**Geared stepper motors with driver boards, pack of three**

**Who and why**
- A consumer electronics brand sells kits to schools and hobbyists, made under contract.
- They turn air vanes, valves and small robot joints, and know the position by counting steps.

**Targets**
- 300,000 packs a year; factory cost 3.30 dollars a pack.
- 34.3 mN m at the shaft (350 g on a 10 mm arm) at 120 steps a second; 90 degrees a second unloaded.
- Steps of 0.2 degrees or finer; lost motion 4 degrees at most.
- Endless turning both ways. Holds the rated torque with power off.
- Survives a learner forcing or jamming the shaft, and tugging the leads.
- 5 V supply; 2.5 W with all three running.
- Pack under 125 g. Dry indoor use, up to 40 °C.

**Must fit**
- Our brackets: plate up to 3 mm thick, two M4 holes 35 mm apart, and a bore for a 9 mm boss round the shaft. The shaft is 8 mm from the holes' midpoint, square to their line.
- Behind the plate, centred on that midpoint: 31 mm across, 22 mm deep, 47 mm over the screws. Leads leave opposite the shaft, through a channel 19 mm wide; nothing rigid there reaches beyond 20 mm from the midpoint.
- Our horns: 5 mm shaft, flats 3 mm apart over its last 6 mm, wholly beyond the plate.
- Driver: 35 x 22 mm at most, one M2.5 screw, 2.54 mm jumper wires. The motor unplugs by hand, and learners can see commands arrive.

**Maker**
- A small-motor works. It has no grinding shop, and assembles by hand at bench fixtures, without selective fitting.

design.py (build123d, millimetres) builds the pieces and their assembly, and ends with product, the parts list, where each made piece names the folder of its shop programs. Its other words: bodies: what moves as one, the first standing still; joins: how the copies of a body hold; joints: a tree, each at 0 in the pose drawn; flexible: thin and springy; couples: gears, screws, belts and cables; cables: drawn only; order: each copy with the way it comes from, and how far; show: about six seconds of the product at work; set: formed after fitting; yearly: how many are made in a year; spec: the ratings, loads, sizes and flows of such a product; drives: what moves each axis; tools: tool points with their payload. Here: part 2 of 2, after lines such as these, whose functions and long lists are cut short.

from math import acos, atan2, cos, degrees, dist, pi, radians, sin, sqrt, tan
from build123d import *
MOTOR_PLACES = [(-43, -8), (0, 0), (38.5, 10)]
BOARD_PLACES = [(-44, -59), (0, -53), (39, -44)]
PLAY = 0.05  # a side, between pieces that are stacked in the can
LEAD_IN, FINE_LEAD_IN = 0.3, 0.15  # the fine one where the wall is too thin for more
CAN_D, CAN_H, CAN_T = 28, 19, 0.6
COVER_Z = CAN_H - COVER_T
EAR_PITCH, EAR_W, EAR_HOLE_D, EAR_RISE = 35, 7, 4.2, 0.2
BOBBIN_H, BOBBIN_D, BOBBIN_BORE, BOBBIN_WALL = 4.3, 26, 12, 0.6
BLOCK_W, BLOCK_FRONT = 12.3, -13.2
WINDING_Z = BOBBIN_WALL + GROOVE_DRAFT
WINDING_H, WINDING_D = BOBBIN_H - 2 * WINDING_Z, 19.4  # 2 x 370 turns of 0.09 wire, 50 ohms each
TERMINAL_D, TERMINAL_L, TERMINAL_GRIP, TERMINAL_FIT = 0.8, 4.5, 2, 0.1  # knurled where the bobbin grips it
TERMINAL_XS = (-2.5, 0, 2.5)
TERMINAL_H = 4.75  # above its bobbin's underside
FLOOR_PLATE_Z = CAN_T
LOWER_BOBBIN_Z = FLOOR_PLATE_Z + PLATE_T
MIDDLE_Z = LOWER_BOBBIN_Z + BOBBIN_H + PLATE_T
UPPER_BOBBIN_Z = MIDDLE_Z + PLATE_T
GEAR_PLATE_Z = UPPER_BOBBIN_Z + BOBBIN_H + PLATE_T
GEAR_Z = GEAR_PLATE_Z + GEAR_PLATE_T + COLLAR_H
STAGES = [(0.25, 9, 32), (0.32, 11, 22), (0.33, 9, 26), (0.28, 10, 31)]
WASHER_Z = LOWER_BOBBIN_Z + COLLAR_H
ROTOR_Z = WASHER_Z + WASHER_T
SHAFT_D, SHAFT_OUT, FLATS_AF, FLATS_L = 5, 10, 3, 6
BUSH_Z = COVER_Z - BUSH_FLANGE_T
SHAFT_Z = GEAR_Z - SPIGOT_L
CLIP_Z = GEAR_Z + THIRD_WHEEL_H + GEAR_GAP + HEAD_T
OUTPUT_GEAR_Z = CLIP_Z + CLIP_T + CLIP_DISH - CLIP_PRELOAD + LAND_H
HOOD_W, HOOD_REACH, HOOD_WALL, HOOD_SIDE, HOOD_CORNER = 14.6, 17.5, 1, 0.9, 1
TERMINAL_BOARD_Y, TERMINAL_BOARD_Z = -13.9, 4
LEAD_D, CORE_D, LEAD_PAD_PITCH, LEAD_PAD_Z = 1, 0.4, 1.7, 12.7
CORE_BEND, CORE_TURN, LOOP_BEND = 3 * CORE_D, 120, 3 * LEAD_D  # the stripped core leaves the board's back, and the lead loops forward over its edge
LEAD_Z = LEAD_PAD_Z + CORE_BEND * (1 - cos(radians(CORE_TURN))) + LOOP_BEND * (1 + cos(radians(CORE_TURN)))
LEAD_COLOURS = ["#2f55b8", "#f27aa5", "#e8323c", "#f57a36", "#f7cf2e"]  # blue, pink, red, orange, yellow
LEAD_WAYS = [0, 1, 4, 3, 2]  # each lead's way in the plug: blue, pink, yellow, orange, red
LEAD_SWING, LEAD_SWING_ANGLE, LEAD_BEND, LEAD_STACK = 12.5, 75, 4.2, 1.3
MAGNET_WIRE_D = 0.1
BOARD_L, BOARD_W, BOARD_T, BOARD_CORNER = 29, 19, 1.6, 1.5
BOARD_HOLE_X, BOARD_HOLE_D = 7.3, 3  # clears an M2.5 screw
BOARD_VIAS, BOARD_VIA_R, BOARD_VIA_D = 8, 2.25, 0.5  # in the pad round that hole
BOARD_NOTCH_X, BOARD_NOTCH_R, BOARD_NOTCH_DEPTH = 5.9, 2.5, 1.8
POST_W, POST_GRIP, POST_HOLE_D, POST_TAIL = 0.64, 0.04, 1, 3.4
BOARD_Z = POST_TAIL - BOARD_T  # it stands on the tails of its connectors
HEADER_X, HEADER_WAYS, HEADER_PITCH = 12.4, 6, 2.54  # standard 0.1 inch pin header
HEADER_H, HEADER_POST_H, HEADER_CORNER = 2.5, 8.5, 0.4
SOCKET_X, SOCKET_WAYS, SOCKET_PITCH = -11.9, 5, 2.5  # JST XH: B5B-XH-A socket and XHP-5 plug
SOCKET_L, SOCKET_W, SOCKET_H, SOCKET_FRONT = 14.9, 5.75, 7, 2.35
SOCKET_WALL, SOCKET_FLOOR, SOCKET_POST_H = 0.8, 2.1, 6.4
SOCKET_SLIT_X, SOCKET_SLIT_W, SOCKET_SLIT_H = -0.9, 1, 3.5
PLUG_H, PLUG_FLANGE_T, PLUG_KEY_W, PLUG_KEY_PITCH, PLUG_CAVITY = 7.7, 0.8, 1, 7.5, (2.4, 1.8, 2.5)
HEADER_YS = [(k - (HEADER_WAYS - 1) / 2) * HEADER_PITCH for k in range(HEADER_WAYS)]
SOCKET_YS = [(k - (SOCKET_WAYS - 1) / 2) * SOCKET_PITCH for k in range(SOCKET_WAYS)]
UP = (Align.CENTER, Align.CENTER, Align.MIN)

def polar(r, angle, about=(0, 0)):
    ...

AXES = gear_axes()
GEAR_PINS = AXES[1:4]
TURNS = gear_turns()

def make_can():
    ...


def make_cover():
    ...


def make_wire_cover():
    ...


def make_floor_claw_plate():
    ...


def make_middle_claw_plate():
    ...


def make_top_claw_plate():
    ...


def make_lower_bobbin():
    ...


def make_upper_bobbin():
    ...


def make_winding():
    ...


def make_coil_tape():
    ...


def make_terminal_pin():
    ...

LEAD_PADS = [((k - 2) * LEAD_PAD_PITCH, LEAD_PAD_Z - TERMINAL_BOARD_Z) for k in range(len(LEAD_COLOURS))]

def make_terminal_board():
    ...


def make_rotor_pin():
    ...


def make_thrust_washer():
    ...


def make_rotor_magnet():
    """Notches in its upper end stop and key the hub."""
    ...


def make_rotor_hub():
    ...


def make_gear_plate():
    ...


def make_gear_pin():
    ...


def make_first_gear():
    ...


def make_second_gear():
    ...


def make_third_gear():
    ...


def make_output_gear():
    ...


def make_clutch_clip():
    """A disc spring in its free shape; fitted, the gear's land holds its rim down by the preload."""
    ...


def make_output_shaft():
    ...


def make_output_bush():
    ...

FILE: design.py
# ---------------------------------------------------------------- driver board and connectors
def driver_board_sketch():
    with BuildSketch() as sketch:
        RectangleRounded(BOARD_L, BOARD_W, BOARD_CORNER)
        with Locations((BOARD_NOTCH_X, 0)):
            with GridLocations(0, BOARD_W + 2 * (BOARD_NOTCH_R - BOARD_NOTCH_DEPTH), 1, 2):
                Circle(BOARD_NOTCH_R, mode=Mode.SUBTRACT)
    return sketch.sketch


def make_driver_board():
    with BuildPart() as part:
        extrude(driver_board_sketch(), amount=BOARD_T)
        with Locations((BOARD_HOLE_X, 0)):
            Hole(BOARD_HOLE_D / 2)
            with PolarLocations(BOARD_VIA_R, BOARD_VIAS):
                Hole(BOARD_VIA_D / 2)
        with Locations(*[(HEADER_X, y) for y in HEADER_YS], *[(SOCKET_X, y) for y in SOCKET_YS]):
            Hole(POST_HOLE_D / 2)
    return part.part


def make_header():
    with BuildPart() as part:
        with BuildSketch(mode=Mode.PRIVATE) as cell:
            Rectangle(HEADER_PITCH, HEADER_PITCH)
            chamfer(cell.vertices(), HEADER_CORNER)
            Rectangle(POST_W - POST_GRIP, POST_W - POST_GRIP, mode=Mode.SUBTRACT)
        with BuildSketch():
            with Locations(*[(0, y) for y in HEADER_YS]):
                add(cell.sketch)
        extrude(amount=HEADER_H)
    return part.part


def make_header_post():
    with BuildPart() as part:
        with Locations((0, 0, -POST_TAIL)):
            Box(POST_W, POST_W, POST_TAIL + HEADER_POST_H, align=UP)
        chamfer(part.edges().group_by(Axis.Z)[-1], FINE_LEAD_IN)
    return part.part


SOCKET_MIDDLE = SOCKET_W / 2 - SOCKET_FRONT  # from the row of posts


def make_socket():
    with BuildPart() as part:
        with Locations((SOCKET_MIDDLE, 0, 0)):
            Box(SOCKET_W, SOCKET_L, SOCKET_H, align=UP)
        with BuildSketch(Plane.XY.offset(SOCKET_FLOOR)):
            with Locations((SOCKET_MIDDLE, 0)):
                Rectangle(SOCKET_W - 2 * SOCKET_WALL, SOCKET_L - 2 * SOCKET_WALL)
            with Locations((-SOCKET_FRONT, -PLUG_KEY_PITCH / 2), (-SOCKET_FRONT, PLUG_KEY_PITCH / 2)):
                Rectangle(2 * SOCKET_WALL, PLUG_KEY_W + 4 * PLAY)
        extrude(amount=SOCKET_H, mode=Mode.SUBTRACT)
        with Locations((SOCKET_SLIT_X, 0, SOCKET_H - SOCKET_SLIT_H)):  # slits in both end walls
            Box(SOCKET_SLIT_W, SOCKET_L, SOCKET_SLIT_H, align=UP, mode=Mode.SUBTRACT)
        with Locations(*[(0, y, -POST_TAIL) for y in SOCKET_YS]):
            Box(POST_W, POST_W, POST_TAIL + SOCKET_POST_H, align=UP)
    return part.part


def make_plug():
    with BuildPart() as part:
        with BuildSketch():
            with Locations((SOCKET_MIDDLE, 0)):
                Rectangle(SOCKET_W - 2 * (SOCKET_WALL + PLAY), SOCKET_L - 2 * (SOCKET_WALL + PLAY))
            with Locations((-SOCKET_FRONT, -PLUG_KEY_PITCH / 2), (-SOCKET_FRONT, PLUG_KEY_PITCH / 2)):
                Rectangle(2 * SOCKET_WALL, PLUG_KEY_W, align=(Align.MIN, Align.CENTER))
        extrude(amount=PLUG_H)
        with Locations((SOCKET_MIDDLE, 0, PLUG_H - PLUG_FLANGE_T)):
            Box(SOCKET_W, SOCKET_L, PLUG_FLANGE_T, align=UP)
        with Locations(*[(0, y, 0) for y in SOCKET_YS]):
            Box(POST_W - POST_GRIP, POST_W - POST_GRIP, SOCKET_POST_H - SOCKET_FLOOR + 4 * PLAY, align=UP, mode=Mode.SUBTRACT)
        with Locations(*[(0, y, PLUG_H - PLUG_CAVITY[2]) for y in SOCKET_YS]):
            Box(*PLUG_CAVITY, align=UP, mode=Mode.SUBTRACT)
    return part.part


# ---------------------------------------------------------------- assembly
MOTORS = [Pos(x, y) for x, y in MOTOR_PLACES]
BOARD_TOPS = [Pos(x, y, BOARD_Z + BOARD_T) for x, y in BOARD_PLACES]
BOBBIN_ZS = (LOWER_BOBBIN_Z, UPPER_BOBBIN_Z)
FLIPPED, OUTWARD = Rot(0, 180, 0), Rot(90, 0, 0)


def on_axis(k, z):
    return Pos(*AXES[k], z) * Rot(0, 0, TURNS[k])


def copies(piece, *places, sets=MOTORS):
    return [each * place * piece for each in sets for place in places]


if __name__ == "__main__":
    assembly = Compound(children=[
        *copies(make_can(), Pos()),  # Can
        *copies(make_floor_claw_plate(), Pos(0, 0, FLOOR_PLATE_Z)),  # Floor claw plate
        *copies(make_rotor_pin(), Pos(0, 0, FLOOR_PLATE_Z)),  # Rotor pin
        *copies(make_lower_bobbin(), Pos(0, 0, LOWER_BOBBIN_Z)),  # Lower bobbin
        *copies(make_middle_claw_plate(), Pos(0, 0, MIDDLE_Z) * FLIPPED, Pos(0, 0, MIDDLE_Z)),  # Middle claw plate
        *copies(make_upper_bobbin(), Pos(0, 0, UPPER_BOBBIN_Z)),  # Upper bobbin
        *copies(make_winding(), *[Pos(0, 0, z + WINDING_Z) for z in BOBBIN_ZS]),  # Winding
        *copies(make_coil_tape(), *[Pos(0, 0, z + WINDING_Z) for z in BOBBIN_ZS]),  # Coil tape
        *copies(make_terminal_pin(), *[Pos(x, BLOCK_FRONT + TERMINAL_GRIP, z + TERMINAL_H) * OUTWARD for z in BOBBIN_ZS for x in TERMINAL_XS]),  # Terminal pin
        *copies(make_terminal_board(), Pos(0, TERMINAL_BOARD_Y, TERMINAL_BOARD_Z) * OUTWARD),  # Terminal board
        *copies(make_top_claw_plate(), Pos(0, 0, GEAR_PLATE_Z) * FLIPPED),  # Top claw plate
        *copies(make_wire_cover(), Pos()),  # Wire cover
        *copies(make_thrust_washer(), Pos(0, 0, WASHER_Z)),  # Thrust washer
        *copies(make_rotor_magnet(), on_axis(0, ROTOR_Z)),  # Rotor magnet
        *copies(make_rotor_hub(), on_axis(0, ROTOR_Z)),  # Rotor hub
        *copies(make_gear_plate(), Pos(0, 0, GEAR_PLATE_Z)),  # Gear plate
        *copies(make_gear_pin(), *[Pos(x, y, GEAR_PLATE_Z) for x, y in GEAR_PINS]),  # Gear pin
        *copies(make_first_gear(), on_axis(1, GEAR_Z)),  # First gear
        *copies(make_second_gear(), on_axis(2, GEAR_Z)),  # Second gear
        *copies(make_third_gear(), on_axis(3, GEAR_Z)),  # Third gear
        *copies(make_output_shaft(), on_axis(4, SHAFT_Z)),  # Output shaft
        *copies(make_output_gear(), on_axis(4, OUTPUT_GEAR_Z)),  # Output gear
        *copies(make_clutch_clip(), on_axis(4, CLIP_Z)),  # Clutch clip
        *copies(make_output_bush(), on_axis(4, BUSH_Z)),  # Output bush
        *copies(make_cover(), Pos(0, 0, COVER_Z)),  # Cover
        *copies(make_driver_board(), Pos(0, 0, -BOARD_T), sets=BOARD_TOPS),  # Driver board
        *copies(make_header(), Pos(HEADER_X, 0), sets=BOARD_TOPS),  # Header
        *copies(make_header_post(), *[Pos(HEADER_X, y) for y in HEADER_YS], sets=BOARD_TOPS),  # Header post
        *copies(make_socket(), Pos(SOCKET_X, 0), sets=BOARD_TOPS),  # Socket
        *copies(make_plug(), Pos(SOCKET_X, 0, SOCKET_FLOOR), sets=BOARD_TOPS),  # Plug
    ])


# ---------------------------------------------------------------- product
SETS = {1: "left", 2: "middle", 3: "right"}
TRAIN = ["rotor", "first gear", "second gear", "third gear", "output"]
TRAIN_PIECES = [["Rotor hub", "Rotor magnet"], ["First gear"], ["Second gear"], ["Third gear"], ["Output gear", "Output shaft", "Clutch clip"]]
ABOVE, BELOW, FRONT, BACK = [0, 0, 1], [0, 0, -1], [0, -1, 0], [0, 1, 0]


def several(name, n, count):
    """The copies of a piece that set n has more than one of."""
    return [f"{name}-{(n - 1) * count + k + 1}" for k in range(count)]


def at(n, x, y, z):
    return [MOTOR_PLACES[n - 1][0] + x, MOTOR_PLACES[n - 1][1] + y, z]


def joins(n):
    bobbins, windings, terminals = [f"Lower bobbin-{n}", f"Upper bobbin-{n}"], several("Winding", n, 2), several("Terminal pin", n, 6)
    return [
        [f"Floor claw plate-{n}", f"Can-{n}", "weld"],  # spot welds
        [f"Rotor pin-{n}", f"Floor claw plate-{n}", "press"],
        *[[plate, f"Can-{n}", "press"] for plate in (*several("Middle claw plate", n, 2), f"Top claw plate-{n}", f"Gear plate-{n}")],
        [f"Wire cover-{n}", f"Can-{n}", "snap"],
        *[[winding, bobbin, "linked"] for winding, bobbin in zip(windings, bobbins)],
        *[[tape, winding, "glue"] for tape, winding in zip(several("Coil tape", n, 2), windings)],
        *[[terminal, bobbins[k // 3], "press"] for k, terminal in enumerate(terminals)],
        *[[terminal, f"Terminal board-{n}", "solder"] for terminal in terminals],
        [f"Rotor hub-{n}", f"Rotor magnet-{n}", "glue"],  # epoxy
        *[[gear_pin, f"Gear plate-{n}", "press"] for gear_pin in several("Gear pin", n, 3)],
        [f"Output shaft-{n}", f"Output gear-{n}", "stake"],  # a slip clutch: the staked head clamps the gear through the clip
        [f"Output shaft-{n}", f"Clutch clip-{n}", "stake"],
        [f"Output bush-{n}", f"Cover-{n}", "press"],
        [f"Can-{n}", f"Cover-{n}", "stake"],
        *[[post, f"Driver board-{n}", "solder"] for post in several("Header post", n, HEADER_WAYS)],
        *[[post, f"Header-{n}", "press"] for post in several("Header post", n, HEADER_WAYS)],  # as sold
        [f"Socket-{n}", f"Driver board-{n}", "solder"],
        [f"Plug-{n}", f"Socket-{n}", "press"],  # its spring contacts and friction lock hold it, and a hand pulls it out
    ]


def put(names, way=ABOVE, travel=22):
    return {"put": [names] if isinstance(names, str) else names, "from": way, "travel": travel}


def order(n):
    side, terminals = SETS[n], several("Terminal pin", n, 6)
    windings, tapes, middles = several("Winding", n, 2), several("Coil tape", n, 2), several("Middle claw plate", n, 2)

    def coil(name, k):
        return {"group": f"{side} {name.lower()} coil", "steps": [
            {"put": [f"{name} bobbin-{n}"]}, put(terminals[3 * k:3 * k + 3], FRONT, 6),
            {"put": [windings[k]], "in_place": "wound"}, {"put": [tapes[k]], "in_place": "wound"}]}

    return [
        {"put": [f"Can-{n}"]} if n == 1 else put(f"Can-{n}"),
        {"group": f"{side} floor", "steps": [{"put": [f"Floor claw plate-{n}"]}, put(f"Rotor pin-{n}", ABOVE, 6)]},
        put(f"@{side} floor"),
        coil("Lower", 0), coil("Upper", 1),
        {"group": f"{side} stator", "steps": [
            {"put": [f"@{side} lower coil"]}, put(middles[0], ABOVE, 8), put(middles[1], ABOVE, 8), put(f"@{side} upper coil", ABOVE, 8),
            put(f"Terminal board-{n}", FRONT, 6)]},  # soldered, the board ties the pack together; it is gripped by its terminal block
        put(f"@{side} stator"),
        put(f"Top claw plate-{n}"),
        put(f"Wire cover-{n}", FRONT, 10),  # threaded on the leads before they get their plug
        put(f"Thrust washer-{n}"),
        {"group": f"{side} rotor", "steps": [{"put": [f"Rotor magnet-{n}"]}, put(f"Rotor hub-{n}", ABOVE, 10)]},
        put(f"@{side} rotor"),
        {"group": f"{side} gear plate", "steps": [{"put": [f"Gear plate-{n}"]}, put(several("Gear pin", n, 3), ABOVE, 10)]},
        put(f"@{side} gear plate", ABOVE, 10),
        put(f"Third gear-{n}", ABOVE, 10),
        {"group": f"{side} output", "steps": [{"put": [f"Output shaft-{n}"]}, put(f"Output gear-{n}", BELOW, 8), put(f"Clutch clip-{n}", BELOW, 5)]},
        put(f"@{side} output", ABOVE, 10),
        put(f"Second gear-{n}", ABOVE, 10),
        put(f"First gear-{n}", ABOVE, 10),
        {"group": f"{side} cover", "steps": [{"put": [f"Cover-{n}"]}, put(f"Output bush-{n}", BELOW, 5)]},
        put(f"@{side} cover", ABOVE, 14),
        {"group": f"{side} driver", "steps": [
            {"put": [f"Driver board-{n}"]}, put([f"Header-{n}", *several("Header post", n, HEADER_WAYS)], ABOVE, 6), put(f"Socket-{n}", ABOVE, 6)]},
        put(f"@{side} driver"),
        put(f"Plug-{n}", ABOVE, 10),
    ]


def leads(n):
    """Over the terminal board's edge, through the clamp and the wire cover, side by side round an S, and in arches one above the other into the plug."""
    x, y = BOARD_PLACES[n - 1][0] + SOCKET_X, BOARD_PLACES[n - 1][1]
    mouth, swing_end = BOARD_Z + BOARD_T + SOCKET_FLOOR + PLUG_H, y + SOCKET_YS[-1] + LEAD_BEND
    swing_middle = ((MOTOR_PLACES[n - 1][0] + x) / 2, swing_end + LEAD_SWING / 2)
    core_end, heading = polar(CORE_BEND, CORE_TURN - 90, (TERMINAL_BOARD_Y, LEAD_PAD_Z + CORE_BEND)), polar(1, CORE_TURN)
    clamp_y, cables = core_end[0] - LOOP_BEND * heading[1], []
    for k, (colour, way) in enumerate(zip(LEAD_COLOURS, LEAD_WAYS)):
        pad, across, cavity = LEAD_PADS[k][0], (k - 2) * LEAD_D, y + SOCKET_YS[way]
        arch, fan = mouth + LEAD_BEND - LEAD_D + (SOCKET_WAYS - 1 - way) * LEAD_STACK, (across - pad) / (2 * LOOP_BEND)
        stripped = ["frame", at(n, (3 * pad + across) / 4, *core_end), [fan, *heading]]
        cables.append({"d": CORE_D, "finish": "tin", "through": [["frame", at(n, pad, TERMINAL_BOARD_Y, LEAD_PAD_Z), BACK], stripped]})
        cables.append({"d": LEAD_D, "finish": f"{colour} plastic", "through": [
            stripped,
            ["frame", at(n, (pad + 5 * across) / 6, clamp_y, LEAD_Z), [fan, -1, 0]],
            ["frame", at(n, across, -HOOD_REACH, LEAD_Z), FRONT],
            ["frame", [MOTOR_PLACES[n - 1][0] + across, swing_end + LEAD_SWING, LEAD_Z], FRONT],
            ["frame", [*polar(across, -LEAD_SWING_ANGLE, swing_middle), (LEAD_Z + arch) / 2], [*polar(1, -90 - LEAD_SWING_ANGLE), (arch - LEAD_Z) / LEAD_SWING]],
            ["frame", [x + across, swing_end, arch], FRONT],
            ["frame", [x, cavity, mouth - LEAD_D], BELOW],
            ["frame", [x, cavity, mouth - PLUG_CAVITY[2]], BELOW]]})
    return cables


def coil_ends(n):
    """Start, tap and end of each winding run under the terminal block and up to their pins; the tap's two wires are drawn as one"""
    gap = (BLOCK_FRONT + TERMINAL_BOARD_Y) / 2
    under = BOBBIN_H - WINDING_Z - 2 * MAGNET_WIRE_D
    return [{"d": MAGNET_WIRE_D, "finish": "copper", "through": [
        ["frame", at(n, x, -sqrt((WINDING_D / 2) ** 2 - x**2), z + under), FRONT],
        ["frame", at(n, x, BLOCK_FRONT + 3 * MAGNET_WIRE_D, z + under), FRONT],
        ["frame", at(n, x, gap, z + TERMINAL_H - TERMINAL_D / 2), ABOVE]]} for z in BOBBIN_ZS for x in TERMINAL_XS]


ZINC, GALVANISED, WHITE = "zinc steel", "galvanised steel DX51D", "#f1f0ea plastic"
HEADER_NAME = "pin header 1 x 6, 2.54 mm, 3.4 mm tails, yellow, 3 A"

product = {
    "name": "28BYJ-48 geared stepper motors with ULN2003 driver boards, pack of three",
    "yearly": 300000,
    "pieces": {
        "Can": {"folder": "can", "material": GALVANISED, "finish": ZINC, "set": True},
        "Cover": {"folder": "cover", "material": GALVANISED, "finish": ZINC},
        "Floor claw plate": {"folder": "floor_claw_plate", "material": GALVANISED, "finish": ZINC},
        "Middle claw plate": {"folder": "middle_claw_plate", "material": GALVANISED, "finish": ZINC},
        "Top claw plate": {"folder": "top_claw_plate", "material": GALVANISED, "finish": ZINC},
        "Gear plate": {"folder": "gear_plate", "material": GALVANISED, "finish": ZINC},
        "Lower bobbin": {"folder": "lower_bobbin", "material": "PA6", "finish": "#ddd3a8 plastic"},
        "Upper bobbin": {"folder": "upper_bobbin", "material": "PA6", "finish": "#ddd3a8 plastic"},
        "Winding": {"bought": "enamelled copper wire 0.09, wound 2 x 370 turns, 2 x 50 ohm, 5 V", "material": "copper", "finish": "copper", "grams": 2.1},
        "Coil tape": {"bought": "polyester insulating tape 2.5 x 0.06", "material": "PET", "finish": "clear", "grams": 0.02},
        "Terminal pin": {"folder": "terminal_pin", "material": "brass C260", "finish": "tin"},
        "Terminal board": {"folder": "terminal_board", "material": "FR4", "finish": "#1f8a55 plastic"},
        "Wire cover": {"folder": "wire_cover", "material": "PA6", "finish": "#3fa4e6 plastic"},
        "Rotor pin": {"bought": "hardened and ground shaft 1 x 18.4, chamfered ends", "material": "bearing steel 100Cr6", "finish": "steel", "grams": 0.11},
        "Thrust washer": {"folder": "thrust_washer", "material": "phosphor bronze", "finish": "bronze"},
        "Rotor magnet": {"bought": "sintered ferrite ring magnet 10 x 7.6 x 8.5, ground, polar anisotropic, 16 poles, Br 0.38 T", "material": "ferrite", "finish": "#303033 plastic", "grams": 1.4},
        "Rotor hub": {"folder": "rotor_hub", "material": "PA6", "finish": WHITE},
        "Gear pin": {"bought": "needle roller 1 x 7.8, hardened and ground", "material": "bearing steel 100Cr6", "finish": "steel", "grams": 0.05},
        "First gear": {"folder": "first_gear", "material": "acetal (POM)", "finish": WHITE},
        "Second gear": {"folder": "second_gear", "material": "PA6", "finish": WHITE},
        "Third gear": {"folder": "third_gear", "material": "PBT-GF30", "finish": WHITE},
        "Output gear": {"folder": "output_gear", "material": "PA6-GF30", "finish": WHITE},
        "Output shaft": {"folder": "output_shaft", "material": "brass C260", "finish": "brass", "set": True},
        "Clutch clip": {"folder": "clutch_clip", "material": "spring steel", "finish": "blackened steel", "flexible": True},
        "Output bush": {"folder": "output_bush", "material": "acetal (POM)", "finish": "#c4c2c0 plastic"},
        "Driver board": {"folder": "driver_board", "material": "FR4", "finish": "black plastic"},
        "Header": {"bought": HEADER_NAME, "material": "PBT-GF30", "finish": "#f5d921 plastic", "grams": 0.13},
        "Header post": {"bought": HEADER_NAME, "material": "brass C260", "finish": "tin", "grams": 0.04},
        "Socket": {"bought": "JST B5B-XH-A socket, 5 ways, 3 A", "material": "PA6", "finish": WHITE, "grams": 0.5},
        "Plug": {"bought": "JST XHP-5 plug with five crimp contacts, 3 A", "material": "PA6", "finish": WHITE, "grams": 0.6},
    },
    "bodies": {"frame": [f"Can-{n}" for n in SETS],
               **{f"{side} {link}": [f"{piece}-{n}" for piece in pieces] for n, side in SETS.items() for link, pieces in zip(TRAIN, TRAIN_PIECES)}},
    "joins": [join for n in SETS for join in joins(n)],
    "joints": [{"name": f"{side} {TRAIN[k]}", "type": "hinge", "on": "frame", "moves": f"{side} {TRAIN[k]}", "at": at(n, *AXES[k], GEAR_Z), "axis": ABOVE}
               for n, side in SETS.items() for k in reversed(range(len(TRAIN)))],
    "couples": [{"follows": f"{side} {TRAIN[k]}", "drive": f"{side} {TRAIN[k + 1]}", "ratio": -STAGES[k][2] / STAGES[k][1],
                 "between": [f"{TRAIN_PIECES[k][0]}-{n}", f"{TRAIN_PIECES[k + 1][0]}-{n}"]} for n, side in SETS.items() for k in reversed(range(len(STAGES)))],
    # 34.3 mN m at 120 steps a second, 37 with two phases on; 15 rpm only unloaded, at 1019 half steps a second.
    "drives": [{"joint": f"{side} output", "by": [several("Winding", n, 2)[1], f"Rotor magnet-{n}"], "rated": 0.0343, "peak": 0.037, "speed": 90} for n, side in SETS.items()],
    "tools": [{"on": f"Output shaft-{n}", "at": at(n, *AXES[4], CAN_H + SHAFT_OUT), "payload_kg": 0.35} for n in SETS],
    # Supply, for each set: one rail, 5 V DC at 0.25 A, from the user's supply on header pins 5 (plus) and 6 (ground).
    # Header pins 1 to 4 take the step pattern to the ULN2003, 0.5 A a channel with its own clamp diodes.
    # Its outputs ground blue, pink, yellow and orange in turn, 0.08 A each and two at once at most; red carries 5 V to both centre taps.
    # Blue and yellow end on the lower winding, pink and orange on the upper. All inputs low switch the coils off.
    # The motor has no brake, encoder, sensor or stop button.
    # The leads are ordered 240 mm long from wire cover to plug; their route is laid out shorter.
    "cables": [cable for n in SETS for cable in leads(n) + coil_ends(n)],
    "order": [step for n in SETS for step in order(n)],
    "show": [{"move": {"left output": 180, "middle output": -180, "right output": 90}, "seconds": 2, "steady": True},
             {"light": True, "seconds": 0.5},
             {"move": {"left output": 360, "middle output": 0, "right output": 270}, "seconds": 2, "steady": True},
             {"move": {"left output": 225, "middle output": 135, "right output": 360}, "seconds": 1.5, "steady": True}],
    "spec": {"grams": 119, "volts": 5, "watts": 2.5, "mates": [[f"Cover-{n}", f"holes {EAR_PITCH}"] for n in SETS],
             "loads": [{"joint": f"{side} output", "newton_metres": 0.0343} for side in SETS.values()]},
}
